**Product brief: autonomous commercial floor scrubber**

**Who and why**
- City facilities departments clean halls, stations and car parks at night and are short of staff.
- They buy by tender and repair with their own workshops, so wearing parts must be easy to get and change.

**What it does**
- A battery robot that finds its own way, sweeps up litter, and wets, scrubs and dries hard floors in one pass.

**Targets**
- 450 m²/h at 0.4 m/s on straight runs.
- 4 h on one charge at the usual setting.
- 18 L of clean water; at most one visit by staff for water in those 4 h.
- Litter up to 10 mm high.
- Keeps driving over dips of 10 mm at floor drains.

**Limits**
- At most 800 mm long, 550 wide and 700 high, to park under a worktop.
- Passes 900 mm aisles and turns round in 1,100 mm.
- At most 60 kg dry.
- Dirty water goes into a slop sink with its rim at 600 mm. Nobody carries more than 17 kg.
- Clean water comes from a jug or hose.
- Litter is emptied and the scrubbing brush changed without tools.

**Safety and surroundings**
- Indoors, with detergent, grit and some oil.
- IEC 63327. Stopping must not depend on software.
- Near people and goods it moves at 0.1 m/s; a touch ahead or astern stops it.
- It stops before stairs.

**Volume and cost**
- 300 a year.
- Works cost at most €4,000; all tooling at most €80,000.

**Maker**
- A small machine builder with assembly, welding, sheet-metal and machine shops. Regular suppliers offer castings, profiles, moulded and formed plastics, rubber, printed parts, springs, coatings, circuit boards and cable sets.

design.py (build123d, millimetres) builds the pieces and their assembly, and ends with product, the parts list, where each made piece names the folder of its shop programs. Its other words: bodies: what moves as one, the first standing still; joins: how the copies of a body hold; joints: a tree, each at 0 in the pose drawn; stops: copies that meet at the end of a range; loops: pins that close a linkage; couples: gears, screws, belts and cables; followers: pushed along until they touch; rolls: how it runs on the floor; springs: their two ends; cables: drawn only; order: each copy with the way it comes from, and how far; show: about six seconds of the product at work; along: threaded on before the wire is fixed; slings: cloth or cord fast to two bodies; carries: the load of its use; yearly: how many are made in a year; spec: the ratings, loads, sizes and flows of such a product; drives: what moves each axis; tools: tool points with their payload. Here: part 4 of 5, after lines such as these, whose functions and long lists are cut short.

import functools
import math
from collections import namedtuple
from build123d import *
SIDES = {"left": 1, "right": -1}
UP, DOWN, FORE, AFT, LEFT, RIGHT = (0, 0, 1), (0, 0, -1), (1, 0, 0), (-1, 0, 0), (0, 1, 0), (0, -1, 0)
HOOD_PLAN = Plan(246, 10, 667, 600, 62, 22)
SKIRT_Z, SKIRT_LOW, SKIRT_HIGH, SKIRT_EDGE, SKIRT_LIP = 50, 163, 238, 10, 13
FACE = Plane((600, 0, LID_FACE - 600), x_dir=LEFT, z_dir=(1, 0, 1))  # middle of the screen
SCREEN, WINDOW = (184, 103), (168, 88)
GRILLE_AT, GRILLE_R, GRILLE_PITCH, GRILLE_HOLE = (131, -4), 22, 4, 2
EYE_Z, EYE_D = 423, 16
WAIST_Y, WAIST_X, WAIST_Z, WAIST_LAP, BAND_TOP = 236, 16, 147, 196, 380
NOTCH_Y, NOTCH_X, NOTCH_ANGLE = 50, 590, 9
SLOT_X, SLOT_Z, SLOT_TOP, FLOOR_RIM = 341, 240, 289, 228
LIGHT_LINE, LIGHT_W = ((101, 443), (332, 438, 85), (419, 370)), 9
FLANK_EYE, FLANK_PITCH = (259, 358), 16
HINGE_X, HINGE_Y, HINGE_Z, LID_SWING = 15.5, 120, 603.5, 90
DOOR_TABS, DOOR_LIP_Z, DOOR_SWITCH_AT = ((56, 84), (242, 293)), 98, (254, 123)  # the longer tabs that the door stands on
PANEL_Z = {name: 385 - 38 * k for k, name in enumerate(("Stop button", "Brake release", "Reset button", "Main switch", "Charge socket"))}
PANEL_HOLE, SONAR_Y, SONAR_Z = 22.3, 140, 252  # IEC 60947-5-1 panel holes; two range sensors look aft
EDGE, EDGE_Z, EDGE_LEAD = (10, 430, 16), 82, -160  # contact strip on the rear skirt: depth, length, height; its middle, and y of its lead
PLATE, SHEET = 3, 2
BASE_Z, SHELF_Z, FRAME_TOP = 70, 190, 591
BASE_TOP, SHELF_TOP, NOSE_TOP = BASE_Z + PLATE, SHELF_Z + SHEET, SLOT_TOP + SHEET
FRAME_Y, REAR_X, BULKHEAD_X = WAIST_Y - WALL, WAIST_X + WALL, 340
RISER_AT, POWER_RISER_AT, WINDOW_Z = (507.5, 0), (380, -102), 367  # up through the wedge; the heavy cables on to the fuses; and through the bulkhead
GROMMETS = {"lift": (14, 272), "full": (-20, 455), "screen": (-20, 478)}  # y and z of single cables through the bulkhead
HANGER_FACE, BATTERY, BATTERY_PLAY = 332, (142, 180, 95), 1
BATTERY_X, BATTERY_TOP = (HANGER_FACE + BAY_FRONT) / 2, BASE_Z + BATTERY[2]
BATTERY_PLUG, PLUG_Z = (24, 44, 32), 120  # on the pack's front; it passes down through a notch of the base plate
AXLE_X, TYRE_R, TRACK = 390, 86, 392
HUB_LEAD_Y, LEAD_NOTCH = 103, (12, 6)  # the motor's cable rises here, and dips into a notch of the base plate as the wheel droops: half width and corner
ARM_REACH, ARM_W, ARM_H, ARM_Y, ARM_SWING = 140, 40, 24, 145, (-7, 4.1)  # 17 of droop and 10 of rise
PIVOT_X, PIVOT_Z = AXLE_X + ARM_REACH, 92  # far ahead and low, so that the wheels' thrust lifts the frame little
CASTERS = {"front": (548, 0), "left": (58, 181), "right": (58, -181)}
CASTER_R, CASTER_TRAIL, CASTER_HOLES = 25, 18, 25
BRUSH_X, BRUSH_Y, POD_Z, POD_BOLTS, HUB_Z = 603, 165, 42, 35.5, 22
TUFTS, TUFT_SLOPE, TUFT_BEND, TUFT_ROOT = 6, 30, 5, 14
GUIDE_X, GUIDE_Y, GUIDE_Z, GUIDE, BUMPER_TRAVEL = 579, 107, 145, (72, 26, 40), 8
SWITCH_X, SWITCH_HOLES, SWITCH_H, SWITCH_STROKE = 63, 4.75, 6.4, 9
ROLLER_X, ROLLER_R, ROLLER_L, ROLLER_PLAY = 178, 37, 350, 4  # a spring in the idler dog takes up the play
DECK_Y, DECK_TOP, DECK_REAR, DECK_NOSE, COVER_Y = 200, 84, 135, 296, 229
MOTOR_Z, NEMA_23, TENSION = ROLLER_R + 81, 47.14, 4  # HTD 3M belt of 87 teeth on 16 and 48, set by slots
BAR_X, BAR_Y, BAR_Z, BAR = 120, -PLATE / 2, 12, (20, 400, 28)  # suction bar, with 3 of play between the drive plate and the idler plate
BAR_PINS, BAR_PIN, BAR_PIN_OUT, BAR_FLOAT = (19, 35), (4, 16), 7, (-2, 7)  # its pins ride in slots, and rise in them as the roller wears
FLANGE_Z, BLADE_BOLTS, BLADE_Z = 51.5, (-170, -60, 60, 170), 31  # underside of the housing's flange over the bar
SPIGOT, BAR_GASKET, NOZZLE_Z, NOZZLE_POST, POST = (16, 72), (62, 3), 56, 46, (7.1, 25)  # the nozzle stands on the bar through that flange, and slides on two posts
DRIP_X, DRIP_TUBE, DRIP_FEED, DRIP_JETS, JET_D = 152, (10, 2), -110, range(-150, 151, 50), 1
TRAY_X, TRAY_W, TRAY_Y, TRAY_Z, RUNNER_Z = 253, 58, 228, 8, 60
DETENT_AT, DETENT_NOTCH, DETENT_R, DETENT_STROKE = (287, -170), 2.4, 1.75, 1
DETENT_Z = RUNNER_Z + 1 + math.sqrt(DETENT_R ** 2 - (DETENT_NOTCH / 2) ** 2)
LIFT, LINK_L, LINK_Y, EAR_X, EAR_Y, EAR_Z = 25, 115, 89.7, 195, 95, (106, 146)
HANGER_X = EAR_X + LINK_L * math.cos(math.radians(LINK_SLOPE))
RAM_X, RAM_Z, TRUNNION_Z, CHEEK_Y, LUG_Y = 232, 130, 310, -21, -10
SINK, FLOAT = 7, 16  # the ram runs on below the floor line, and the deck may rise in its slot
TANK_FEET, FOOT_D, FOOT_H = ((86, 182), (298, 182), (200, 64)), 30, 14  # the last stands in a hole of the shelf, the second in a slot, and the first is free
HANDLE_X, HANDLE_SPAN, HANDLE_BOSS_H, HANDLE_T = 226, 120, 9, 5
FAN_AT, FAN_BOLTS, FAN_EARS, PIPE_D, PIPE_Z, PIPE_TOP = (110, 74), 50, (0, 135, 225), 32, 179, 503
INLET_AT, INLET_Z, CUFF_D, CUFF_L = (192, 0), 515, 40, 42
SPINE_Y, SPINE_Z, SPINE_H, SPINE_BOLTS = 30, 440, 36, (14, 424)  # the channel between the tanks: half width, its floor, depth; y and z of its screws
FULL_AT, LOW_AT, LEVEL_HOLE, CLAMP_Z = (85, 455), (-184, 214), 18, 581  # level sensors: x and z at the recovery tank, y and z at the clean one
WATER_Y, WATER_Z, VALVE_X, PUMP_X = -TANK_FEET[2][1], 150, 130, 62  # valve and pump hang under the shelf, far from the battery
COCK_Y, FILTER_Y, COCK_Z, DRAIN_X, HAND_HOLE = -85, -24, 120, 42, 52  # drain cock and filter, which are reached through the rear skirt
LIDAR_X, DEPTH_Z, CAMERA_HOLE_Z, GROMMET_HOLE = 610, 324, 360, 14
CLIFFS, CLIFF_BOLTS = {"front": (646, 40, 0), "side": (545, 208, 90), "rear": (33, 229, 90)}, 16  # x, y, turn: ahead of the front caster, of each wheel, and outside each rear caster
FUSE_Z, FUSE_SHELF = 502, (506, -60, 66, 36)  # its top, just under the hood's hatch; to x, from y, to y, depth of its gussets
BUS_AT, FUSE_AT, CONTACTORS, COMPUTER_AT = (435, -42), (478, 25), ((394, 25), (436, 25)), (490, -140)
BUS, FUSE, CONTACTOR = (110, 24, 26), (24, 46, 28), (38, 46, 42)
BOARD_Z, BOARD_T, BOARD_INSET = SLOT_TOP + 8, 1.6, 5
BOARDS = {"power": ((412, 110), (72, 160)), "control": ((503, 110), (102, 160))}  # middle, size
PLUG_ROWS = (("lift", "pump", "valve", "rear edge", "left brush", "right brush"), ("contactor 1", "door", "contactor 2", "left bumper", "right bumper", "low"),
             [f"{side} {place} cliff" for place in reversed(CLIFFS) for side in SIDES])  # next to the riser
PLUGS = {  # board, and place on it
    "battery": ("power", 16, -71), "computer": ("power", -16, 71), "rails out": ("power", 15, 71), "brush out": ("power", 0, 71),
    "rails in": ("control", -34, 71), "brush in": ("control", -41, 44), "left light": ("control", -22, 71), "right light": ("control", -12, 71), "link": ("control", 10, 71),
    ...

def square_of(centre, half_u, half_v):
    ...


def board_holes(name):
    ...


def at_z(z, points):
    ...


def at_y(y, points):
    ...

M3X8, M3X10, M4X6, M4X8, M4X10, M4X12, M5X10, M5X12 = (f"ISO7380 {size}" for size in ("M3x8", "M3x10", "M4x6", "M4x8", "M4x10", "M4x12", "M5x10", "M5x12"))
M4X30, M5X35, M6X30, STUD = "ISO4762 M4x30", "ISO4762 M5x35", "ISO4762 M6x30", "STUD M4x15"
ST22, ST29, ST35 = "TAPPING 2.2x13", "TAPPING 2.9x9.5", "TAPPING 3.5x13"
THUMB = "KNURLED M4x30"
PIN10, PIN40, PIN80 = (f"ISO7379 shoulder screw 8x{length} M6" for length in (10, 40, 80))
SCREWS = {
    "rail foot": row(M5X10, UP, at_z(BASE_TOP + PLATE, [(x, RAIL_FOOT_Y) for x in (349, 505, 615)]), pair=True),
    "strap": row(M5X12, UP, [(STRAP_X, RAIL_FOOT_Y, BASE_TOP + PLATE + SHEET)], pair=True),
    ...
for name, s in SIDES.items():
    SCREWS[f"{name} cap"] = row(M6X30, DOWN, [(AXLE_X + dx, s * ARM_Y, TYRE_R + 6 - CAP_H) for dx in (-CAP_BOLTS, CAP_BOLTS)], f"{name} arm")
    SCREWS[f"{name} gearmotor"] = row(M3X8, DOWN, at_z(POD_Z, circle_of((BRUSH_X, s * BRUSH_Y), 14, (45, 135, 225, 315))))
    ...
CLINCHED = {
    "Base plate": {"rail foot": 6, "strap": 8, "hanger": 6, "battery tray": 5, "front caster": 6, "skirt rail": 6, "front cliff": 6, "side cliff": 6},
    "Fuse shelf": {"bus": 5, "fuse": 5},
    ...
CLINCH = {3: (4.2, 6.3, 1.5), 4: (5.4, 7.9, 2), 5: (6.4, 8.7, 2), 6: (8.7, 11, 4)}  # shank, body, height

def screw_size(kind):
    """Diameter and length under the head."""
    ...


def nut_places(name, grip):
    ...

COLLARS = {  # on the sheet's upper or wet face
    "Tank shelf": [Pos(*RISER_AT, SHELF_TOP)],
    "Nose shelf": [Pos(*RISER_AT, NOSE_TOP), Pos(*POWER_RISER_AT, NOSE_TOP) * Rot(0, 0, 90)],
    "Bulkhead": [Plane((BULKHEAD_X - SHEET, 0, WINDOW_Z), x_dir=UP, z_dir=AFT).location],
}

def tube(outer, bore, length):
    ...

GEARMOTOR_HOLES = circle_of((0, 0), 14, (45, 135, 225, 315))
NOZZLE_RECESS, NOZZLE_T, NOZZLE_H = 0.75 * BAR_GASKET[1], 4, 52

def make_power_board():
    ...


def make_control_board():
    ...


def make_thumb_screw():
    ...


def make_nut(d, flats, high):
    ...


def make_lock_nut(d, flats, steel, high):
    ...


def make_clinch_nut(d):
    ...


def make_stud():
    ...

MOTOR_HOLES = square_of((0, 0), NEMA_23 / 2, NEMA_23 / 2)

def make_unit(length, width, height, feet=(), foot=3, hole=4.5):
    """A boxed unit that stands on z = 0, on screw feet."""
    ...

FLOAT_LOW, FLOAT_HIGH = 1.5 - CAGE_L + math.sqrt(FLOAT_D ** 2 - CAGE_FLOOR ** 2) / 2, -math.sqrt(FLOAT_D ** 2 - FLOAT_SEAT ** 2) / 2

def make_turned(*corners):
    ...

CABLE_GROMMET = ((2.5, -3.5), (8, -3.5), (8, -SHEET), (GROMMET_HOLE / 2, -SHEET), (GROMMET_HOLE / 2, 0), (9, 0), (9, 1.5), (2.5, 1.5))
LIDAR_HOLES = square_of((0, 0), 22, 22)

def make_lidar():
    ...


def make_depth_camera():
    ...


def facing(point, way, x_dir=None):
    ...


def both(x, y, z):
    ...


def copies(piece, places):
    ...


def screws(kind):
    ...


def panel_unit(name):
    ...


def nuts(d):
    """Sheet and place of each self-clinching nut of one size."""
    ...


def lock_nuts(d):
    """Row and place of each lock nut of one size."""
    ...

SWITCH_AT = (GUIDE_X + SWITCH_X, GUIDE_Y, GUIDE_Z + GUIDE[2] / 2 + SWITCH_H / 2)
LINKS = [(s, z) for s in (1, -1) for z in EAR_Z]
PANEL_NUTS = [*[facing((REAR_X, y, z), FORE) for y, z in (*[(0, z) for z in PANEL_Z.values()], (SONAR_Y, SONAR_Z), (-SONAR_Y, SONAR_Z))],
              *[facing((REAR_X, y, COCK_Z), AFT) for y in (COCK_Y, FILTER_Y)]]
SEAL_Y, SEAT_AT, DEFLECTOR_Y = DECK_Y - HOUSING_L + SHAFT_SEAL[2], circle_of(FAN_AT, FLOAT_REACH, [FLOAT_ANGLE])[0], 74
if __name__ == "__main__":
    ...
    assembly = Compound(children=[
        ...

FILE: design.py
        Pos(*BUS_AT, FUSE_Z) * make_unit(*BUS, [(-62, 0), (62, 0)]),  # Bus block-1
        Pos(*FUSE_AT, FUSE_Z) * make_unit(*FUSE, [(0, -29), (0, 29)]),  # Main fuse-1
        *copies(make_unit(*CONTACTOR, [(0, -29), (0, 29)]), [Pos(*at, FUSE_Z) for at in CONTACTORS]),  # Contactor
        *copies(make_unit(18, 22, 16, [(0, -CLIFF_BOLTS), (0, CLIFF_BOLTS)], hole=3.4),
                [place * Rot(0, 0, turn) for x, y, turn in CLIFFS.values() for place in both(x, y, BASE_TOP)]),  # Cliff sensor
        Pos(LIDAR_X, 0, SHELF_TOP) * make_lidar(),  # Lidar-1
        Pos(NOTCH_X, 0, DEPTH_Z) * make_depth_camera(),  # Depth camera-1
        *copies(make_turned(*CABLE_GROMMET), [facing((NOTCH_X, 0, CAMERA_HOLE_Z), FORE), *[facing((BULKHEAD_X - SHEET, *at), AFT) for at in GROMMETS.values()]]),  # Cable grommet
        Pos(*COMPUTER_AT, NOSE_TOP) * make_unit(130, 130, 46, square_of((0, 0), 71, 45), 4),  # Computer-1
        Pos(*BOARDS["power"][0], BOARD_Z) * make_power_board(),  # Power board-1
        Pos(*BOARDS["control"][0], BOARD_Z) * make_control_board(),  # Control board-1
        *copies(tube(4.2, 3, 8), [Pos(x, y, SLOT_TOP) for name in BOARDS for x, y in board_holes(name)]),  # Standoff
        panel_unit("Stop button"),  # Stop button-1
        panel_unit("Reset button"),  # Reset button-1
        panel_unit("Main switch"),  # Main switch-1
        panel_unit("Charge socket"),  # Charge socket-1
        panel_unit("Brake release"),  # Brake release-1
        *copies(make_nut(22, 27, 5), PANEL_NUTS),  # Panel nut
        *screws(M3X8),  # Screw M3x8
        *screws(M3X10),  # Screw M3x10
        *screws(M4X6),  # Screw M4x6
        *screws(M4X8),  # Screw M4x8
        *screws(M4X10),  # Screw M4x10
        *screws(M4X12),  # Screw M4x12
        *screws(M4X30),  # Screw M4x30
        *copies(make_thumb_screw(), SCREWS["right cover"].places),  # Thumb screw M4x30
        *screws(M5X10),  # Screw M5x10
        *screws(M5X12),  # Screw M5x12
        *screws(M5X35),  # Screw M5x35
        *screws(M6X30),  # Screw M6x30
        *screws(ST22),  # Tapping screw 2.2x13
        *screws(ST29),  # Tapping screw 2.9x9.5
        *screws(ST35),  # Tapping screw 3.5x13
        *screws(PIN10),  # Shoulder screw 8x10
        *screws(PIN40),  # Shoulder screw 8x40
        *screws(PIN80),  # Shoulder screw 8x80
        *copies(make_stud(), [place for name, entry in SCREWS.items() if entry.kind == STUD for place in nut_places(name, 0)]),  # Stud M4x15
        *copies(make_clinch_nut(3), [place for sheet, place in nuts(3)]),  # Clinch nut M3
        *copies(make_clinch_nut(4), [place for sheet, place in nuts(4)]),  # Clinch nut M4
        *copies(make_clinch_nut(5), [place for sheet, place in nuts(5)]),  # Clinch nut M5
        *copies(make_lock_nut(4, 7, 3.2, 5), [place for name, place in lock_nuts(4)]),  # Lock nut M4
        *copies(make_lock_nut(6, 10, 5.2, 7), [place for name, place in lock_nuts(6)]),  # Lock nut M6
    ])


# ---- The product
def n(name, *numbers):
    return [f"{name}-{k}" for k in numbers]


def one(*names):
    return [f"{name}-1" for name in names]


def screw_name(kind):
    if "shoulder" in kind:
        return f"Shoulder screw {kind.split()[3]}"
    standard, size = kind.split()
    return {"TAPPING": "Tapping screw", "STUD": "Stud", "KNURLED": "Thumb screw"}.get(standard, "Screw") + f" {size}"


def row_copies(name):
    kind, rows = SCREWS[name].kind, list(SCREWS)
    first = sum(len(SCREWS[other].places) for other in rows[:rows.index(name)] if SCREWS[other].kind == kind)
    return n(screw_name(kind), *range(first + 1, first + 1 + len(SCREWS[name].places)))


def put(names, way=None, travel=None, **more):
    return {"put": names, **({"from": list(way), "travel": travel} if way else {}), **more}


def by_way(placed, travel):
    """One step for each way that these copies face."""
    ways = {}
    for copy, place in placed:
        ways.setdefault(tuple(round(v, 6) for v in place.z_axis.direction), []).append(copy)
    return [put(names, way, travel) for way, names in ways.items()]


def drive_in(*names, travel=None):
    return [step for name in names for step in by_way(zip(row_copies(name), SCREWS[name].places), travel or screw_size(SCREWS[name].kind)[1] + 2)]


def nuts_of(sheet):
    return [(f"Clinch nut M{d}-{k}", place) for d in (3, 4, 5) for k, (host, place) in enumerate(nuts(d), 1) if host == sheet]


def locks_of(row_name):
    return [(f"Lock nut M{d}-{k}", place) for d in (4, 6) for k, (name, place) in enumerate(lock_nuts(d), 1) if name == row_name]


def lock(*names, travel=12):
    return [step for name in names for step in by_way(locks_of(name), travel)]


def clinched(sheet):
    """A sheet, and its nuts pressed in."""
    return [put(one(sheet)), *by_way(nuts_of(sheet), 6)]


def group(name, steps, way=None, travel=None, **more):
    return [{"group": name, "steps": steps}, put([f"@{name}"], way, travel, **more)]


def made(name, material, finish, **more):
    return {name: {"folder": name.lower().replace(" ", "_"), "material": material, "finish": finish, **more}}


def bought(name, what, finish, grams=None, **more):
    return {name: {"bought": what, "finish": finish, **({"grams": grams} if grams else {}), **more}}


def thread(d, pitch, start, way, length, male=False):
    return {"male": male, "d": d, "pitch": pitch, "from": list(start), "to": [a + b * length for a, b in zip(start, way)]}


WHITE, DARK, BLACK, PALE, PAINT = "#f1f2f4 plastic", "#35363a plastic", "#17181a plastic", "#dddcd4 plastic", "black paint"
HUB_MOTOR = "hub servo motor 36 V 200 W, 172 mm tyre, with encoder 4096, CAN driver, two limit inputs, and a spring-applied brake with a release lead"
GEARMOTOR = "DC gear motor 36 mm 24 V 12 W 27:1, sealed"
ROLLER_MOTOR = "brushless motor NEMA 23 36 V 90 W 3000 rpm with Hall sensors and driver"
ACTUATOR = "linear actuator 24 V 300 N 32 mm, self-locking, with limit switches"
CASTER = "swivel caster 50 mm, polyurethane, 40 kg"
HINGE = "cranked torque hinge 2.5 N m"
BALL_BEARING = "ball bearing 6000-2RS, 10 x 26 x 8, stainless"
FLOAT_VALVE = "float shut-off for wet vacuums: mesh cage and hollow ball 45, PP"
SWITCH = "sealed plunger switch 24 V 1 A, normally closed, trips at 1.5 of 9 mm"
DETENT = "spring plunger M6 x 30, stainless, 11 to 18 N, with locking patch"
DISPLAY = "7 inch touchscreen 12 V 5 W with audio amplifier and foam gasket"
PANEL_THREAD, NECK_THREAD = [thread(22, 1.5, (0, 0, 0), DOWN, 12, True)], [thread(22, 1.5, (0, 0, 0), UP, 9, True)]

PIECES = {}
for entry in (
    *[made(name, "ABS", WHITE) for name in ("Hood", "Lid", "Bumper", "Left skirt", "Right skirt", "Service door", "Rear skirt", "Seam strip", "Skirt block", "Door boss", "Hood pad")],
    *[made(name, "ABS", DARK) for name in ("Left waist", "Right waist", "Rear panel")],
    made("Slot floor", "ABS", BLACK), made("Light lens", "acrylic", "#ffb21e plastic"),
    *[made(name, "steel DC01", PAINT) for name in ("Base plate", "Left rail", "Right rail", "Link hanger", "Battery strap", "Tank shelf", "Rear wall", "Nose shelf",
                                                   "Sensor niche", "Actuator cheek", "Tank clamp", "Bumper carrier", "Battery tray")],
    *[made(name, "aluminium 5052-H32", "aluminium") for name in ("Electronics cover", "Lid stiffener", "Strap anchor", "Screen clamp", "Caster beam", "Skirt rail", "Tank guide",
                                                               "Fuse shelf", "Fuse cover")], made("Bulkhead", "aluminium 5052-H32", PAINT),
    *[made(name, "aluminium 6061-T6", "aluminium") for name in ("Nose post", "Floor post", "Wheel arm", "Axle cap", "Spring seat", "Suction bar", "Bearing housing", "Lift link")],
    *[made(name, "stainless steel 304", "stainless steel") for name in ("Deck housing", "Drive plate", "Gate plate", "Idler plate", "Deck ear", "Lift lug", "Tray runner", "Drip bar", "Blade strip")],
    *[made(name, "stainless steel 303", "stainless steel") for name in ("Cross shaft", "Drive shaft", "Idler shaft")],
    made("Litter tray", "stainless steel 304", "#dddcd4 paint"),
    made("Wheel spring", "spring steel", "zinc steel"), *[made(name, "stainless steel 304", "stainless steel") for name in ("Bumper spring", "Deck spring")],
    *[made(name, "ABS", PALE) for name in ("Belt cover", "Idler cover", "Guard clip")],
    *[made(name, "ABS", BLACK) for name in ("Brush pod", "Riser collar")], made("Brush hub", "PA12", BLACK),
    *[made(name, "PA12", PALE) for name in ("Suction nozzle", "Tray end", "Tray grip", "Float head")],
    *[made(name, "acetal (POM)", BLACK) for name in ("Guide block", "Fork block")], made("Standpipe", "HDPE", "grey plastic"),
    *[made(name, "foam", "black foam") for name in ("Bar gasket", "Cover gasket")],
    made("Clean tank", "HDPE", "#cfe2ee plastic"), made("Recovery tank", "HDPE", "#8b9096 plastic"),
    *[made(name, "rubber EPDM", "black rubber") for name in ("Tank cap", "Fan gasket", "Guard strip")],
    *[made(name, "rubber NBR", "black rubber") for name in ("Front blade", "Rear blade", "Left side blade", "Right side blade", "Tray lip")],
    made("Power board", "FR4", "green plastic"), made("Control board", "FR4", "green plastic"),
    bought("Hub stator", HUB_MOTOR, "steel", 1500), bought("Hub rotor", HUB_MOTOR, "#d9d9d4 paint", 1150), bought("Tyre", HUB_MOTOR, "black rubber", 350, material="rubber"),
    bought("Caster plate", CASTER, "zinc steel", 110), bought("Caster fork", CASTER, "blackened steel", 70), bought("Caster wheel", CASTER, DARK, 40),
    bought("Brush gearmotor", GEARMOTOR, "steel", 330, threads=[thread(3, 0.5, at, UP, 7) for at in at_z(0, GEARMOTOR_HOLES)]),
    bought("Gearmotor shaft", GEARMOTOR, "steel", 10, threads=[thread(3, 0.5, (0, 0, -20), UP, 9)]),
    bought("Bristle tuft", "nylon bristle tuft 4 x 66", "#4a4642 plastic", 1, material="PA6"),
    bought("Roller motor", ROLLER_MOTOR, "black paint", 600, threads=[thread(4, 0.7, at, RIGHT, 8) for at in at_y(0, MOTOR_HOLES)]), bought("Roller rotor", ROLLER_MOTOR, "steel", 200),
    bought("Motor pulley", "timing pulley HTD 3M 16 teeth, bore 8", "aluminium", 9, threads=[thread(3, 0.5, (9, 9, 0), AFT, 5)]),
    bought("Roller pulley", "timing pulley HTD 3M 48 teeth, bore 10", "aluminium", 55, threads=[thread(4, 0.7, (11, 9, 0), AFT, 6)]),
    bought("Belt", "timing belt HTD 261-3M-9", "black rubber", 6, material="rubber"),
    bought("Roller brush", "roller brush 74 x 350, nylon on a PP core", "#3d4a63 plastic", 420, material="PP"),
    bought("Outer ring", BALL_BEARING, "stainless steel", 13), bought("Inner ring", BALL_BEARING, "stainless steel", 6),
    bought("Shaft seal", "radial shaft seal DIN 3760 14 x 22 x 4, NBR", "black rubber", 2, material="rubber NBR"),
    bought("Dowel", "ISO2338 4x12", "stainless steel"), bought("Bar pin", "ISO2338 4x16", "stainless steel"), bought("Ball bushing", "linear ball bearing LM8UU, 8 x 15 x 24", "steel", 14),
    bought("Idler washer", "ISO7093 M5 large washer, stainless", "stainless steel", 1.5),
    bought("Washer M4", "ISO7089 M4", "stainless steel"), bought("Plug washer", "NYLON M5", "white plastic"), bought("Nozzle post", "STANDOFF M4x25", "stainless steel"),
    bought("Lift actuator", ACTUATOR, "aluminium", 480), bought("Actuator ram", ACTUATOR, "stainless steel", 70, threads=[thread(6, 1, (0, -7, 0), LEFT, 14)]),
    bought("Arm bush", "flanged plain bearing 12 x 14 x 12, polymer", "#8a8570 plastic", 1.5, material="acetal (POM)"),
    bought("Link bush", "flanged plain bearing 8 x 10 x 8, polymer", "#8a8570 plastic", 0.6, material="acetal (POM)"),
    bought("Lug bush", "flanged plain bearing 8 x 10 x 6, polymer", "#8a8570 plastic", 0.4, material="acetal (POM)"),
    bought("Stop pin", "grooved pin 8 x 30, stainless", "stainless steel", 12), bought("E-clip", "DIN6799 9", "stainless steel"),
    bought("Bumper switch", SWITCH, BLACK, 4), bought("Switch plunger", SWITCH, "red plastic", 0.2),
    bought("Hinge leaf", HINGE, "stainless steel", 45), bought("Hinge flap", HINGE, "stainless steel", 45),
    bought("Magnet", "MAGNET 12x3", "nickel"), bought("Standoff", "STANDOFF M3x8", "zinc steel"),
    bought(screw_name(STUD), STUD, "stainless steel"), *[bought(f"Clinch nut M{d}", f"CLINCH M{d}", "stainless steel") for d in CLINCH],
    *[bought(name, f"ISO10511 M{d}", "stainless steel") for name, d in (("Lock nut M4", 4), ("Lock nut M6", 6))], bought("Weld nut", "ISO4032 M6", "steel"),
    bought("Check strap", "polyester webbing strap 15 x 1.5 with an eyelet and a buckle", "black fabric", 14, material="fabric", flexible=True),
    bought("Battery foam", "self-adhesive foam tape 30 x 5", "black foam", 3, material="foam"), bought("Hood seal", "self-adhesive foam tape 5 x 4", "black foam", 1, material="foam"),
    bought("Set screw M3", "ISO4026 M3x5", "stainless steel"), bought("Set screw M4", "ISO4026 M4x6", "stainless steel"),
    bought("Tray detent", DETENT, "stainless steel", 4, threads=[thread(6, 1, (0, 0, 0), UP, 29, True)]), bought("Detent pin", DETENT, "stainless steel", 0.4),
    bought("Hose barb", "weld-on hose barb 6 mm", "stainless steel", 4, material="stainless steel 304"),
    bought("Cable grommet", "split cable grommet 5 x 14 x 2, EPDM", "black rubber", 1, material="rubber EPDM"),
    bought("Float cage", FLOAT_VALVE, "white plastic", 12, material="PP"), bought("Float ball", FLOAT_VALVE, "orange plastic", 9, material="PP"),
    bought("Inlet elbow", "pipe elbow 32 mm with long spigots, HDPE", "grey plastic", 38, material="HDPE"),
    bought("Deflector", "push-fit pipe elbow 32 mm, PP", "grey plastic", 18, material="PP"),
    bought("Hose cuff", "panel cuff for 25 mm vacuum hose and 32 mm pipe, EPDM", "black rubber", 22, material="rubber EPDM"),
    bought("Tank handle", "strap handle 120 mm, PVC over spring steel, 25 kg", BLACK, 30, material="PVC"),
    bought("Handle boss", "spin-weld boss with M5 insert, HDPE", "grey plastic", 5, material="HDPE", threads=[thread(5, 0.8, (0, 0, HANDLE_BOSS_H), DOWN, HANDLE_BOSS_H - 1)]),
    bought("Level switch", "capacitive liquid level sensor 5 V, non-contact, reach 15 mm", "white plastic", 8),
    bought("Outlet strainer", "spin-weld tank outlet with a coarse 4 mm grid and 10 mm barb, HDPE", "white plastic", 5, material="HDPE"),
    bought("Drain cock", "three-way ball cock for 22 mm panel hole, L-port, bore 8, PP", "grey plastic", 45, material="PP", threads=NECK_THREAD),
    bought("Water filter", "water strainer for 22 mm panel hole, 0.2 mm screen on a screw cap, PP", "white plastic", 35, material="PP", threads=NECK_THREAD),
    bought("Door switch", "magnetic reed switch 24 V 0.5 A, flanged M8 barrel", BLACK, 4, threads=[thread(8, 1.25, (0, 0, -20), UP, 20, True)]),
    bought("Switch nut", "ISO4035 M8", "stainless steel"),
    bought("Suction fan", "brushless bypass suction fan 36 V 90 W with driver", "dark grey plastic", 520),
    bought("Water pump", "diaphragm pump 24 V 5 W 0.3 L/min", BLACK, 130), bought("Water valve", "solenoid valve 24 V 3 W, normally shut", "white plastic", 80),
    bought("Battery", "lithium battery pack 37 V 25 Ah, 50 cells 21700 of 5 Ah, with protection board, thermistor, switch input and fused charge port, all on one keyed plug", "#2456a6 plastic", 4800),
    bought("Bus block", "covered distribution block 60 V 60 A, IP54, with a blade fuse for each branch and a 47 ohm precharge resistor", "grey plastic", 130),
    bought("Main fuse", "covered fuse holder with fuse 58 V 40 A", BLACK, 45),
    bought("Contactor", "sealed DC contactor 48 V 50 A with mirror contact, coil 24 V 3 W", BLACK, 160),
    bought("Cliff sensor", "infrared cliff sensor 5 V with switched output, on while it sees floor", BLACK, 10), bought("Flank sensor", "time-of-flight range sensor 5 V", BLACK, 4),
    bought("Rear sonar", "ultrasonic range sensor 22 mm, 5 V, CAN, 120 degree beam, 30 to 2000 mm", BLACK, 18, threads=PANEL_THREAD),
    bought("Contact strip", "self-adhesive safety edge 16 x 10 x 430, normally closed, trips at 2 of 8 mm", "black rubber", 55, material="rubber EPDM"),
    bought("Lidar", "2D lidar 270 degrees 12 V 4 W", "#222326 plastic", 250, threads=[thread(3, 0.5, at, UP, 8) for at in at_z(0, LIDAR_HOLES)]),
    bought("Depth camera", "stereo depth camera USB 5 V 2 W", "#8c8f93 paint", 75, threads=[thread(3, 0.5, (0, y, 0), FORE, 8) for y in (-22.5, 22.5)]),
    bought("Camera", "USB camera 5 V 1 W", BLACK, 15), bought("Speaker", "loudspeaker 50 mm 4 ohm 3 W", "grey plastic", 35),
    bought("Screen", DISPLAY, "#23262b plastic", 290, threads=[thread(3, 0.5, (u, 0, -15), UP, 9) for u in (-60, 60)]), bought("Screen gasket", DISPLAY, "black foam", 1, material="foam"),
    bought("LED strip", "side-bend LED strip, amber, 24 V 2 W", "#ffb21e plastic", 10),
    bought("Computer", "fanless navigation computer 12 V 20 W with inertial unit and wireless link", "aluminium", 750),
    bought("Stop button", "emergency stop button 22 mm, latching, 2 NC, 24 V 3 A", "red plastic", 40, threads=PANEL_THREAD),
    bought("Reset button", "push button 22 mm, 1 NO, 24 V 3 A", "blue plastic", 25, threads=PANEL_THREAD),
    bought("Brake release", "guarded push button 22 mm, spring return, 1 NO and 1 NC, 48 V 3 A", BLACK, 35, threads=PANEL_THREAD),
    bought("Main switch", "latching push switch 22 mm 48 V 5 A", BLACK, 45, threads=PANEL_THREAD),
    bought("Charge socket", "charge socket 22 mm 42 V 10 A with interlock pin", "nickel", 35, threads=PANEL_THREAD),
    bought("Panel nut", "panel nut M22 x 1.5", BLACK, 3, threads=[thread(22, 1.5, (0, 0, 0), UP, 5)]),
    *[bought(screw_name(kind), kind, "stainless steel") for kind in (M3X8, M3X10, M4X6, M4X8, M4X12, M4X30, M5X10, M5X12, M5X35, M6X30, ST22, ST29, ST35)],
    bought(screw_name(M4X10), M4X10, "blackened steel"),
    bought(screw_name(THUMB), "knurled thumb screw M4 x 30, stainless", "stainless steel", 12, threads=[thread(4, 0.7, (0, 0, -30), UP, 30, True)]),
    *[bought(screw_name(kind), kind, finish, threads=[thread(6, 1, (0, 0, -screw_size(kind)[1]), UP, 11, True)])
      for kind, finish in ((PIN10, "stainless steel"), (PIN40, "stainless steel"), (PIN80, "steel"))],
):
    PIECES.update(entry)

WELDED = [*one("Drive plate", "Gate plate", "Lift lug", "Drip bar"), *n("Deck ear", 1, 2), *n("Tray runner", 1, 2)]  # TIG, to the deck housing
LINK_NAMES = [f"{side} {level} link" for side in SIDES for level in ("lower", "upper")]
BODIES = {
    "frame": one("Base plate"),
    "lid": [*one("Lid", "Strap anchor", "Screen", "Screen gasket", "Screen clamp"), *n("Lid stiffener", 1, 2), *n("Speaker", 1, 2), *n("Hinge flap", 1, 2),
            *[copy for name in SIDES for copy, place in locks_of(f"{name} flap")]],
    "bumper": [*one("Bumper", "Bumper carrier"), *n("Weld nut", 1, 2)],
    "door": ["Service door-1", *n("Door boss", 1, 2, 3, 4), *n("Magnet", 1, 2, 3, 4, 5)],
    "deck": [*WELDED, *one("Deck housing", "Idler plate", "Tray detent", "Clinch nut M6", "Hose barb", "Plug washer", "Belt cover", "Idler cover", "Roller motor", "Belt"),
             *one("Left side blade", "Right side blade"), *n("Guard strip", 1, 2), *n("Guard clip", 1, 2, 3, 4), *n("Bearing housing", 1, 2), *n("Outer ring", 1, 2, 3, 4), *n("Shaft seal", 1, 2),
             *n("Dowel", *range(1, 7)), *n("Nozzle post", 1, 2), *n("Washer M4", 1, 2), *[copy for copy, place in (*nuts_of("Drive plate"), *nuts_of("Gate plate"), *locks_of("ear pin"))]],
    "squeegee": [*one("Suction bar", "Front blade", "Rear blade"), *n("Blade strip", 1, 2), *n("Bar pin", 1, 2, 3, 4)],
    "nozzle": one("Suction nozzle", "Bar gasket"),
    "recovery": [*one("Recovery tank", "Standpipe", "Float head", "Float cage", "Inlet elbow", "Deflector", "Tank handle"), "Tank cap-2", *n("Handle boss", 1, 2)],
    "float": one("Float ball"),
    "roller": [*one("Roller brush", "Drive shaft", "Idler shaft", "Idler washer", "Roller pulley", "Set screw M4"), "Deck spring-3", *n("Inner ring", 1, 2, 3, 4)],
    "roller rotor": one("Roller rotor", "Motor pulley", "Set screw M3"),
    "tray": one("Litter tray", "Tray end", "Tray grip", "Tray lip"), "detent": one("Detent pin"), "actuator": one("Lift actuator"), "ram": one("Actuator ram", "Lug bush"),
    **{name: [f"Lift link-{k}", *n("Link bush", 2 * k - 1, 2 * k)] for k, name in enumerate(LINK_NAMES, 1)},
}

for k, name in enumerate(SIDES, 1):
    BODIES[f"{name} arm"] = [f"Wheel arm-{k}", f"Axle cap-{k}", f"Hub stator-{k}", f"Stop pin-{k}", *n("Arm bush", 2 * k - 1, 2 * k)]
    BODIES[f"{name} switch"] = [f"Switch plunger-{k}"]
    BODIES[f"{name} wheel"] = [f"Hub rotor-{k}", f"Tyre-{k}"]
    BODIES[f"{name} brush"] = [f"Gearmotor shaft-{k}", f"Brush hub-{k}", *n("Bristle tuft", *range(TUFTS * (k - 1) + 1, TUFTS * k + 1))]
for k, name in enumerate(CASTERS, 1):
    BODIES[f"{name} fork"], BODIES[f"{name} caster"] = [f"Caster fork-{k}"], [f"Caster wheel-{k}"]
for name, entry in SCREWS.items():
    BODIES[entry.body] += row_copies(name)


def joins(how, host, guests):
    return [[guest, host, how] for guest in guests]


JOINS = [
    *joins("weld", "Deck housing-1", WELDED), *joins("weld", "Drip bar-1", one("Drive plate", "Gate plate", "Hose barb")), *joins("weld", "Bumper carrier-1", n("Weld nut", 1, 2)),
    *joins("glue", "Left skirt-1", ["Seam strip-1", *n("Skirt block", 1, 2, 3)]), *joins("glue", "Right skirt-1", ["Seam strip-2", *n("Skirt block", 4, 5)]),
    *joins("glue", "Rear skirt-1", n("Skirt block", 6, 7)),
    *joins("glue", "Service door-1", [*n("Door boss", 1, 2, 3, 4), "Magnet-5"]), *[[f"Magnet-{k}", f"Door boss-{k}", "glue"] for k in range(1, 5)],
    *joins("glue", "Lid-1", ["Strap anchor-1", *n("Lid stiffener", 1, 2), *n("Speaker", 1, 2)]),
    *joins("glue", "Litter tray-1", one("Tray end", "Tray grip")), ["Tray lip-1", "Litter tray-1", "clamp"], ["Bar gasket-1", "Suction nozzle-1", "glue"],
    *[[f"Riser collar-{k}", f"{sheet}-1", "glue"] for k, sheet in enumerate([sheet for sheet, places in COLLARS.items() for place in places], 1)],
    ["Level switch-1", "Tank guide-1", "glue"], ["Level switch-2", "Bulkhead-1", "glue"], ["Hood seal-1", "Bulkhead-1", "glue"], ["Contact strip-1", "Rear skirt-1", "glue"],
    *joins("glue", "Hood-1", n("Skirt block", *range(8, 14))), ["Cover gasket-1", "Fuse cover-1", "glue"],
    *joins("glue", "Bulkhead-1", n("Hood pad", 1, 2)), *joins("glue", "Rear wall-1", n("Hood pad", 3, 4)),
    ["Camera-1", "Hood-1", "glue"], ["Bumper carrier-1", "Bumper-1", "glue"], ["Fan gasket-1", "Tank shelf-1", "glue"], ["Battery foam-1", "Battery strap-1", "glue"],
    *joins("press", "Nose shelf-1", [*n("Standoff", *range(1, 9)), *row_copies("niche"), *row_copies("computer"), *row_copies("box")]),
    *joins("press", "Tank shelf-1", [*row_copies("fan"), *row_copies("pump"), *row_copies("valve")]),
    *joins("press", "Rear wall-1", row_copies("guide rear")), *joins("press", "Deck housing-1", n("Nozzle post", 1, 2)),
    *joins("press", "Bulkhead-1", [*row_copies("clamp"), *row_copies("check"), *row_copies("fuse shelf")]),
    *[[copy, f"{sheet}-1", "press"] for sheet in CLINCHED for copy, place in nuts_of(sheet)], ["Clinch nut M6-1", "Deck housing-1", "press"],
    *joins("weld", "Recovery tank-1", [*one("Standpipe", "Inlet elbow"), *n("Handle boss", 1, 2)]), ["Outlet strainer-1", "Clean tank-1", "weld"],  # with hot air, or spun in
    ["Tank cap-1", "Clean tank-1", "press"], ["Tank cap-2", "Recovery tank-1", "press"],
    ["Float head-1", "Standpipe-1", "snap"], ["Float cage-1", "Float head-1", "snap"], ["Deflector-1", "Inlet elbow-1", "press"],
    ["Cable grommet-1", "Sensor niche-1", "snap"], ["Hose cuff-1", "Tank guide-1", "snap"], *joins("snap", "Bulkhead-1", n("Cable grommet", 2, 3, 4)),
    *joins("press", "Suction bar-1", n("Bar pin", 1, 2, 3, 4)), *joins("press", "Gate plate-1", n("Dowel", 5, 6)), *joins("press", "Guide block-1", n("Ball bushing", 1, 2)),
    *joins("press", "Drive shaft-1", n("Inner ring", 1, 2)), *joins("press", "Idler shaft-1", n("Inner ring", 3, 4)), *joins("snap", "Cross shaft-1", n("E-clip", 1, 2)),
    *[join for k in range(1, 5) for join in joins("press", f"Lift link-{k}", n("Link bush", 2 * k - 1, 2 * k))],
]
for k, name in enumerate(SIDES, 1):
    waist = f"{name.capitalize()} waist-1"
    JOINS += [*joins("glue", waist, [f"Light lens-{k}", f"Flank sensor-{k}"]), [f"LED strip-{k}", f"Light lens-{k}", "glue"], *joins("press", f"Lid stiffener-{k}", row_copies(f"{name} flap")),
              *joins("press", f"Bearing housing-{k}", [f"Shaft seal-{k}", *n("Dowel", 2 * k - 1, 2 * k)]),
              *joins("press", f"Wheel arm-{k}", [f"Stop pin-{k}", *n("Arm bush", 2 * k - 1, 2 * k)]), *joins("press", f"Bearing housing-{k}", n("Outer ring", 2 * k - 1, 2 * k)),
              *joins("glue", f"Brush hub-{k}", BODIES[f"{name} brush"][2:2 + TUFTS])]


def joint(name, kind, on, moves, at, axis, **more):
    return {"name": name, "type": kind, "on": on, "moves": moves, "at": list(at), "axis": list(axis), **more}


JOINTS = [
    joint("lid", "hinge", "frame", "lid", (HINGE_X, 0, HINGE_Z), RIGHT, range=[0, LID_SWING], holds_by=one("Hinge leaf", "Hinge flap")),
    joint("bumper", "slide", "frame", "bumper", (GUIDE_X, 0, GUIDE_Z), AFT, range=[0, BUMPER_TRAVEL]),
    joint("door", "slide", "frame", "door", (160, -FRAME_Y, DOOR_SWITCH_AT[1]), RIGHT, range=[0, 480], loose=True, holds_by=one("Magnet", "Tank shelf")),
    joint("actuator", "hinge", "frame", "actuator", (RAM_X, 0, TRUNNION_Z), LEFT),
    joint("deck lift", "slide", "actuator", "ram", (RAM_X, 0, RAM_Z), UP, range=[-SINK, LIFT]),
    *[joint(name, "hinge", "frame", name, (HANGER_X, s * LINK_Y, z + LIFT / 2), LEFT) for name, (s, z) in zip(LINK_NAMES, LINKS)],
    joint("deck", "hinge", LINK_NAMES[0], "deck", (EAR_X, LINK_Y, EAR_Z[0]), LEFT),
    joint("roller", "hinge", "deck", "roller", (ROLLER_X, 0, ROLLER_R), RIGHT),
    joint("roller rotor", "hinge", "deck", "roller rotor", (ROLLER_X, DECK_Y, MOTOR_Z), RIGHT),
    joint("tray", "slide", "deck", "tray", (TRAY_X, 0, RUNNER_Z), RIGHT, range=[0, 440], comes_out=True, holds_by=one("Detent pin", "Litter tray")),
    joint("detent", "slide", "deck", "detent", (*DETENT_AT, DETENT_Z), UP, range=[0, DETENT_STROKE]),
    # The suction bar stands on its blades with 21 N, and with 27 when the roller has worn by 6. It hangs on its pins once the deck is up.
    joint("squeegee", "slide", "deck", "squeegee", (BAR_X, BAR_Y, BAR_PINS[0]), UP, range=list(BAR_FLOAT), after={"deck lift": LIFT}, holds_by="load"),
    joint("nozzle", "slide", "deck", "nozzle", (BAR_X, BAR_Y, NOZZLE_Z), UP, range=[FLANGE_Z + SHEET - NOZZLE_Z, BAR_FLOAT[1]]),
    joint("recovery tank", "slide", "frame", "recovery", (*FAN_AT, SHELF_TOP), UP, range=[0, 425], after={"lid": LID_SWING}, comes_out=True, holds_by="hand"),
    joint("float", "slide", "recovery", "float", (*SEAT_AT, PIPE_TOP + FLOAT_LOW), UP, range=[0, FLOAT_HIGH - FLOAT_LOW], holds_by="load"),
]
for name, s in SIDES.items():
    JOINTS += [joint(f"{name} arm", "hinge", "frame", f"{name} arm", (PIVOT_X, s * ARM_Y, PIVOT_Z), LEFT, range=list(ARM_SWING), holds_by="load"),
               joint(f"{name} switch", "slide", "frame", f"{name} switch", (SWITCH_AT[0], s * SWITCH_AT[1], SWITCH_AT[2]), AFT, range=[0, SWITCH_STROKE]),
               joint(f"{name} wheel", "hinge", f"{name} arm", f"{name} wheel", (AXLE_X, s * TRACK / 2, TYRE_R), LEFT),
               joint(f"{name} brush", "hinge", "frame", f"{name} brush", (BRUSH_X, s * BRUSH_Y, POD_Z), (0, 0, -s))]
for name, (x, y) in CASTERS.items():
    JOINTS += [joint(f"{name} swivel", "hinge", "frame", f"{name} fork", (x, y, BASE_Z - 10), UP),
               joint(f"{name} caster", "hinge", f"{name} fork", f"{name} caster", (x - CASTER_TRAIL, y, CASTER_R), LEFT)]


def lead(d, *stops, finish="black rubber"):
    """A cable or hose through its corners, each rounded to four diameters where there is room. A stop is (x, y, z) on the frame, or (body, x, y, z)."""
    bodies = [stop[0] if len(stop) > 3 else "frame" for stop in stops]
    points = [Vector(stop[-3:]) for stop in stops]
    runs = [b - a for a, b in zip(points, points[1:])]
    backs = [0, *(4 * d * math.tan(math.radians(a.get_angle(b)) / 2) for a, b in zip(runs, runs[1:])), 0]
    room = [min(1, (run.length - 1) / (a + b + 0.01)) for run, a, b in zip(runs, backs, backs[1:])]
    through = [(bodies[0], points[0], runs[0])]
    for k in range(1, len(points) - 1):
        back = backs[k] * min(room[k - 1], room[k])
        through += [(bodies[k], points[k] - runs[k - 1].normalized() * back, runs[k - 1]), (bodies[k], points[k] + runs[k].normalized() * back, runs[k])]
    through.append((bodies[-1], points[-1], runs[-1]))
    return {"d": d, "finish": finish, "through": [[body, [round(v, 2) for v in point], [round(v, 4) for v in way.normalized()]] for body, point, way in through]}


def onto(plug, z=340):
    """Down onto a plug of the boards."""
    board, u, v = PLUGS[plug]
    x, y = BOARDS[board][0][0] + u, BOARDS[board][0][1] + v
    return [(x, y, z), (x, y, BOARD_Z + BOARD_T)]


def up_riser(x, y, z, plug, over=340):
    return [(x, y, z), (x, y, over), *onto(plug, over)]


def signal(plug, *stops):
    """A thin cable that goes on from its last stop to its own place in the riser, and over to a plug of the control board's near rows."""
    board, u, v = PLUGS[plug]
    rank = next(k for k, names in enumerate(PLUG_ROWS) if plug in names)
    return lead(3, *stops, *up_riser(BOARDS[board][0][0] + u, 19 - 8 * rank, stops[-1][-1], plug, 322 + 8 * rank))


def behind(name, y, dz=0):
    """From a unit of the rear panel into the gap between the tanks."""
    z = PANEL_Z[name] + dz
    return [(WAIST_X + 36, 0, z), (74, 0, z), (98, y, z)]


def through_window(low, y, z):
    """From its low point, where water drips off it, up into the bulkhead's window."""
    return [low, (low[0] + 32, y, z)]


def on_bus(x, z):
    """Up beside the fuse shelf, and into the bus block's side, so that the fuses on its top lie free."""
    return [(x, BUS_LANE, z), (x, BUS_LANE, TERMINAL_Z), (x, BUS_AT[1] - BUS[1] / 2, TERMINAL_Z)]


def heavy(k, z):
    """Its place in the risers' bundle of heavy cables, from the bay under the shelf to the bus block; the last goes on to the main fuse."""
    low, high, level = (RISER_AT[0] - 29 + 9 * k, HEAVY_Y), (POWER_RISER_AT[0] - 18 + 6 * k, POWER_RISER_AT[1] + 26 - 8 * k), 228 + 6 * k
    front = FUSE_AT[0] + FUSE[0] / 2
    end = on_bus(412 + 9 * k, 450) if k < 6 else [*on_bus(front + 28, 450)[:2], (front + 28, FUSE_AT[1], TERMINAL_Z), (front, FUSE_AT[1], TERMINAL_Z)]
    return [(*low, z), (*low, level), (*high, level), (*high, 345), *end]


def battery_lead(k):
    """It lies in a bight of 220, so that the pack is plugged in before it goes up into its bay."""
    x, z = BATTERY_X + BATTERY[0] / 2 + BATTERY_PLUG[0] / 2, PLUG_Z + 9 * (k - 5)
    return [(x, -BATTERY_PLUG[1] / 2, z), (x, -75, z), (596, -75, z), (596, HEAVY_Y, z), *heavy(k, z)]


def link(x):
    """From the bus block across to the main fuse or a contactor."""
    return lead(6, (x, BUS_AT[1] + BUS[1] / 2, TERMINAL_Z), (x, FUSE_AT[1] - FUSE[1] / 2, TERMINAL_Z), finish="red rubber")


def coil(k, x, z):
    """From a contactor's coil and mirror contact down to the control board."""
    start, y = CONTACTORS[k - 1]
    over, plug = onto(f"contactor {k}", 320)
    return lead(3, (start, y + CONTACTOR[1] / 2, TERMINAL_Z), (start, 82, TERMINAL_Z), (start, 82, 410), (x, -54, 410), (x, -54, z), (x, -16, z), (over[0] - 7, 28, z), over, plug)


COMPUTER_FACE, COMPUTER_TOP, CLIFF_TOP, FLANK_RUN = COMPUTER_AT[1] + 65, NOSE_TOP + 46, BASE_TOP + 16, FRAME_Y - 6.5
TERMINAL_Z, BUS_LANE, HEAVY_Y = FUSE_Z + 15, -80, -15
SCREEN_LANE, SCREEN_BIGHT = 5 - SPINE_Y, ((62, 570), (125, 570), (125, 515), (56, 515))
BOND, OUTLET_Z = SCREWS["bus"].places[0].position, SHELF_TOP - FOOT_H - 13

# Supply rails
#   37 V, 40 A: battery, main fuse, bus block, whose blade fuses guard each branch. Main switch and charge socket go through it to the pack's own protection board.
#   37 V switched, 40 A: two contactors in series. The first charges the drivers through the bus block's resistor, and the second then bridges it.
#   24 V 3 A for the side brushes alone, 24 V 3 A for the rest (2.5 A at most is drawn) and 12 V 3 A: three converters on the power board. 5 V 1 A and 3.3 V: on the control board.
# Stop circuit
#   One contact of the stop button, the door switch and the brake release's closed contact feed a latching relay, which feeds both contactors' coils, side brushes, lift, pump and valve.
#   The stop button's other contact breaks the second coil's return. The controller can drop the relay, and does so for a cliff or a lost CAN link; its watchdog does so if it hangs.
#   Only the reset button picks the relay up again, and only through the mirror contacts of two open contactors.
#   Without power the wheels' brakes close. While the brake release is held in, it drops the relay and feeds both brakes (0.3 A each) from a fused branch ahead of the contactors,
#   or from the charger if the pack is flat, so that the robot can be pushed. Let go, they close again.
# Contact
#   It cleans at 0.4 m/s. Lidar, depth camera and map (which holds the glass) slow it to 0.1 m/s near things. It reverses and swings its tail at 0.1 m/s, while sonars and flank sensors see room.
#   The bumper's switches work the servos' forward limit inputs, and the contact strip their reverse ones, past the controller. From 0.1 m/s that takes 2 to trip, 0.5 in 5 ms
#   and 3.6 at most to brake: 6.1 of a stroke of 8.
#   The cliff sensors' outputs are on over floor. If one goes off, or its wire breaks, plain gates on the control board open both limit inputs of both servos, past the controller.
# Loads, each on a two-pole or multicore cable
#   hub servos (7.5 A, 19 A peak), roller motor (3 A), fan (2.5 A): own drivers, 37 V switched and CAN from the bus block; the servos' encoders and brakes are inside them
#   lift actuator (1 A): an H-bridge of the control board, limited to 1.5 A
#   brush gearmotors (0.5 A): H-bridges limited to 0.7 A, or 8 W in a stalled motor; the controller reads their current, and cuts one that draws over 0.6 A for a second
#   pump (0.2 A), valve (0.13 A), light strips (0.1 A), relay, second coil (0.13 A): low-side switches of the control board, 24 V
#   bumper switches and contact strip (closed when free, so that a broken wire reads as a knock), six cliff sensors, flank sensors, both level switches: inputs of the control board, 5 V
#   rear sonars (0.05 A): 5 V and CAN from the control board
#   computer (1.7 A): 12 V; lidar, both cameras, screen and speakers hang on it, and a serial link joins it to the control board
# Mean power at the usual setting, in W: roller at 600 rpm 43, fan at four fifths of its speed 50, wheels 31, side brushes 6, pump and valve pulsed for 60 mL/min 2,
#   contactors 6, lights 4, computer with sensors and screen 30, boards 12. That is 184 W, or 5 h on 925 Wh, and 4 h once the pack has aged to 80%; with everything at its rating, 325 W and 2.8 h.
# Plugs on the boards: each kind of lead has a series or pin count of its own
#   battery JST NV 2; 24 V VH 3, one way empty; brushes' 24 V VH 2; computer Molex Micro-Fit 2; motors XA 2; stop button XA 4;
#   pump, valve and lights XH 2; 5 V sensors XH 3; contactors XH 4; CAN XH 5; plain switch contacts PH 2; serial link PH 3; sonars PH 4
CABLES = [
    lead(6, *battery_lead(6), finish="red rubber"), lead(6, *battery_lead(5)), lead(6, *battery_lead(4), finish="grey rubber"),  # plus, minus, and the cores of charge port and switch
    link(FUSE_AT[0]), *[link(x + dx) for x, y in CONTACTORS for dx in (-9, 9)],
    lead(2.5, (BOND.X - 22, BOND.Y, FUSE_Z + BUS[2]), (BOND.X - 22, BOND.Y, FUSE_Z + 40), (BOND.X, BOND.Y, FUSE_Z + 40), (BOND.X, BOND.Y, BOND.Z + 2), finish="green rubber"),  # bonds the frame to the minus rail
    coil(1, 450, 332), coil(2, 460, 344),
    lead(4, *reversed(on_bus(470, 345)), (470, -45, 345), (429, -20, 352), *onto("battery", 352), finish="red rubber"),
    lead(3, *reversed(on_bus(479, 346)), (479, -24, 346), (484, 5, 359), *onto("can", 359)),
    lead(4, *behind("Stop button", 27), *through_window((268, 27, 335), 2, 346), (385, 2, 346), *onto("stop", 346), finish="yellow rubber"),
    lead(4, *behind("Brake release", -26, 4), *through_window((268, -26, 351), -18, 394), (386, -18, 394), *on_bus(386, 460)),
    lead(3, *behind("Brake release", -26, -4), *through_window((268, -26, 329), -16, 338), (385, -16, 338), *onto("release", 338)),
    lead(3, *behind("Reset button", -29), (150, -29, 300), (215, -30, 298), *through_window((268, -29, 298), -7, 338), (385, -7, 338), *onto("reset", 338)),
    lead(4, *behind("Main switch", 28), *through_window((262, 28, 271), -8, 385), (394, -8, 385), *on_bus(394, 454)),
    lead(5, *behind("Charge socket", 28), *through_window((281, 28, 233), 18, 376), (402, 18, 376), *on_bus(402, 448)),
    lead(3, (31, 10 - SONAR_Y, SONAR_Z), (31, SONAR_Y - 10, SONAR_Z)),
    lead(3, (31, SONAR_Y, SONAR_Z + 10), (31, SONAR_Y, SONAR_Z + 38), (31, 28, SONAR_Z + 38), (100, 28, SONAR_Z + 38), *through_window((250, 28, SONAR_Z + 38), 10, 338), (385, 10, 338), (440, 90, 338),
         *onto("sonar", 338)),
    signal("rear edge", (0, EDGE_LEAD, EDGE_Z), (15, EDGE_LEAD, EDGE_Z), (15, -113, EDGE_Z), (34, -113, 112), (34, -113, 185), (446, -113, 185), (446, 36, 185), (490, 36, 185)),
    lead(6, ("deck", ROLLER_X + 28.5, 150, 128), ("deck", 250, 150, 128), (270, 150, 170), (335, 127.5, 170), (480, 127.5, 170), (520, 140, 160), (548, 140, 150), (548, 75, 150), (487.5, 62, 146), *heavy(1, 146)),
    lead(5, (FAN_AT[0] + 28, FAN_AT[1], 135), (160, 76, 135), (170, 113, 178), (330, 113, 178), (420, HEAVY_Y, 178), *heavy(0, 178)),
    signal("lift", ("actuator", RAM_X + 17, 8, 284), ("actuator", 275, 12, 284), (310, *GROMMETS["lift"]), (360, *GROMMETS["lift"])),
    signal("pump", (PUMP_X + 8, WATER_Y - 12, 170), (PUMP_X + 8, -113, 170), (110, -113, 179), (456, -113, 179), (456, -40, 184), (456, 19, 184)),
    signal("valve", (VALVE_X + 8, WATER_Y - 12, 165), (VALVE_X + 8, -113, 165), (175, -113, 173), (483, -113, 173), (483, -40, 164), (483, 5, 160)),
    signal("door", (DOOR_SWITCH_AT[0], 20 - FRAME_Y, DOOR_SWITCH_AT[1]), (DOOR_SWITCH_AT[0], -200, DOOR_SWITCH_AT[1]), (DOOR_SWITCH_AT[0], -200, 176), (290, -FLANK_RUN, 176),
           (512, -FLANK_RUN, 176), (512, -180, 165), (512, -100, 165), (479, -50, 169), (479, -2, 169)),
    signal("low", (BULKHEAD_X + 10, *LOW_AT), (380, *LOW_AT), (566, -70, 222), (566, 11, 222)),
    lead(3, (FULL_AT[0], SPINE_Y - SHEET - 10, FULL_AT[1]), (FULL_AT[0], *GROMMETS["full"]), (354, *GROMMETS["full"]), (354, 8, 420), (354, 8, 360), (354, 19, 346), (385, 19, 346), *onto("full", 346)),
    lead(4, (LIDAR_X - 30, -8, 212), (541, -8, 212), (541, -8, 322), (520, -45, 318), (520, COMPUTER_FACE, 318), finish="blue rubber"),
    lead(4, (NOTCH_X + 12, 0, DEPTH_Z + 12.5), (NOTCH_X + 12, 0, CAMERA_HOLE_Z), (572, 0, CAMERA_HOLE_Z), (572, -70, CAMERA_HOLE_Z), (545, -100, CAMERA_HOLE_Z), (545, -100, COMPUTER_TOP)),
    lead(3, (HOOD_PLAN.nose - 19.3, 0, EYE_Z), (600, 0, EYE_Z), (545, -120, EYE_Z), (545, -120, COMPUTER_TOP)),
    lead(4, *reversed(onto("computer", 353)), (504, -10, 353), (504, -45, 325), (504, COMPUTER_FACE, 325)),
    lead(3, *reversed(onto("link", 349)), (512, -10, 349), (512, -45, 330), (512, COMPUTER_FACE, 330)),
    lead(4, *reversed(onto("rails out", 326)), *onto("rails in", 326)),
    lead(4, *reversed(onto("brush out", 332)), *onto("brush in", 332)),
    # The screen's cable is tied to the lid and along the tank guide's right flange; the bight between them lies behind the inlet elbow, and pays out as the lid opens
    lead(4, ("lid", *FACE.from_local_coords((SCREEN_LANE, WINDOW[1] / 2 - 0.5, -10))), *[("lid", x, SCREEN_LANE, 607) for x in (532, 62)],
         *at_y(SCREEN_LANE, SCREEN_BIGHT), *[(x, SCREEN_LANE, GROMMETS["screen"][1]) for x in (SCREEN_BIGHT[-1][0], 280)],
         (310, *GROMMETS["screen"]), (380, *GROMMETS["screen"]), (420, -20, 465), (545, -20, 465), (545, -140, 465), (545, -140, COMPUTER_TOP)),
    # Hoses: 10 mm bore from the tank to the cock and its drain, 6 mm on through filter, valve and pump to the drip bar, 25 mm from the suction bar to the cuff that the recovery tank plugs into
    lead(14, (TANK_FEET[2][0], WATER_Y, OUTLET_Z), (TANK_FEET[2][0], WATER_Y, COCK_Z), (100, COCK_Y, COCK_Z), (REAR_X + SHEET + 48, COCK_Y, COCK_Z), finish="clear"),
    lead(14, (DRAIN_X, COCK_Y, COCK_Z - 28), (DRAIN_X, COCK_Y, SKIRT_Z + 2), finish="clear"),
    lead(8, (DRAIN_X, COCK_Y + 25, COCK_Z), (DRAIN_X, FILTER_Y - 25, COCK_Z), finish="clear"),
    lead(8, (REAR_X + SHEET + 62, FILTER_Y, COCK_Z), (VALVE_X + 51, FILTER_Y, COCK_Z), (VALVE_X + 51, WATER_Y, WATER_Z), (VALVE_X + 25, WATER_Y, WATER_Z), finish="clear"),
    lead(8, (VALVE_X - 25, WATER_Y, WATER_Z), (PUMP_X + 32, WATER_Y, WATER_Z), finish="clear"),
    lead(8, (PUMP_X, WATER_Y - 26, WATER_Z), (PUMP_X, DRIP_FEED - 5.5, WATER_Z), (DRIP_X, DRIP_FEED - 5.5, 156), ("deck", DRIP_X, DRIP_FEED, DECK_TOP + 14), finish="clear"),
    lead(30, ("nozzle", BAR_X, BAR_Y, NOZZLE_Z + NOZZLE_H), ("deck", BAR_X, BAR_Y, 175), (BAR_X + 10, 0, 285), (*INLET_AT, 360), (*INLET_AT, SPINE_Z - CUFF_L), finish="grey rubber"),
]
for k, (name, s) in enumerate(SIDES.items(), 2):
    front, side, rear = [(x, s * y) for x, y, turn in CLIFFS.values()]
    CABLES += [
        lead(6, (f"{name} arm", AXLE_X, s * (ARM_Y - ARM_W / 2), TYRE_R), (f"{name} arm", AXLE_X, s * HUB_LEAD_Y, TYRE_R), (AXLE_X, s * HUB_LEAD_Y, 140), (heavy(k, 0)[0][0], s * HUB_LEAD_Y, 140), *heavy(k, 140)),
        signal(f"{name} brush", (BRUSH_X, s * BRUSH_Y, POD_Z + 95), (BRUSH_X, s * BRUSH_Y, 158), (560, s * 140, 158), (560, s * 70, 158)),
        signal(f"{name} bumper", (SWITCH_AT[0] - 11, s * GUIDE_Y, SWITCH_AT[2]), (610, s * GUIDE_Y, 172), (514, 50, 176) if s > 0 else (560, -30, 178)),
        signal(f"{name} front cliff", (*front, CLIFF_TOP), (*front, 142)),
        signal(f"{name} side cliff", (*side, CLIFF_TOP), (*side, 128), (side[0] - 12, s * 100, 128), (side[0] - 20, s * 30, 163)),
        signal(f"{name} rear cliff", (*rear, CLIFF_TOP), (*rear, 130), (rear[0], s * 220, 183), (90, s * FLANK_RUN, 183), (520, s * FLANK_RUN, 183), (520, s * 180, 166), (520, s * 100, 166),
               (484, 40, 175) if s > 0 else (479, -12, 157)),
        lead(3, ("lid", *FACE.from_local_coords((s * (GRILLE_AT[0] - 12), GRILLE_AT[1], -15))), ("lid", *FACE.from_local_coords((s * 108, GRILLE_AT[1], -15))),
             ("lid", *FACE.from_local_coords((s * 108, 28, -11))), ("lid", *FACE.from_local_coords((s * (WINDOW[0] - 1) / 2, 28, -11)))),
    ]
CABLES += [
    lead(2.5, (LIGHT_LINE[-1][0], FRAME_Y + 0.5, LIGHT_LINE[-1][1]), (LIGHT_LINE[-1][0], 218, LIGHT_LINE[-1][1]), (505, 216, 338), *onto("left light", 338)),
    lead(2.5, (LIGHT_LINE[-1][0], -FRAME_Y - 0.5, LIGHT_LINE[-1][1]), (LIGHT_LINE[-1][0], -190, LIGHT_LINE[-1][1]), (528, -70, 345), (528, -10, 345), *onto("right light", 345)),
    lead(2.5, (FLANK_EYE[0] + 23, FRAME_Y - 2, FLANK_EYE[1]), (380, FRAME_Y - 4, FLANK_EYE[1]), (535, 220, 342), *onto("left flank", 342)),
    lead(2.5, (FLANK_EYE[0] + 23, 2 - FRAME_Y, FLANK_EYE[1]), (380, 4 - FRAME_Y, FLANK_EYE[1]), (535, -70, 343), (535, -10, 343), *onto("right flank", 343)),
]


def caster_steps(k, name):
    return [put([f"Caster plate-{k}", f"Caster fork-{k}", f"Caster wheel-{k}"], DOWN, 20), *drive_in(f"{name} caster")]


def sided(steps):
    return [step for k, (name, s) in enumerate(SIDES.items(), 1) for step in steps(k, name, (0, s, 0), (0, -s, 0))]


def bearing_steps(k, shaft, out, inward):
    pair = (2 * k - 1, 2 * k)
    return [put([f"Bearing housing-{k}"]), *[put([f"Outer ring-{i}", f"Inner ring-{i}"], out, 20) for i in pair], put(n("Dowel", *pair), out, 12),
            put([f"Shaft seal-{k}"], inward, 6), put(one(shaft), inward, 55)]
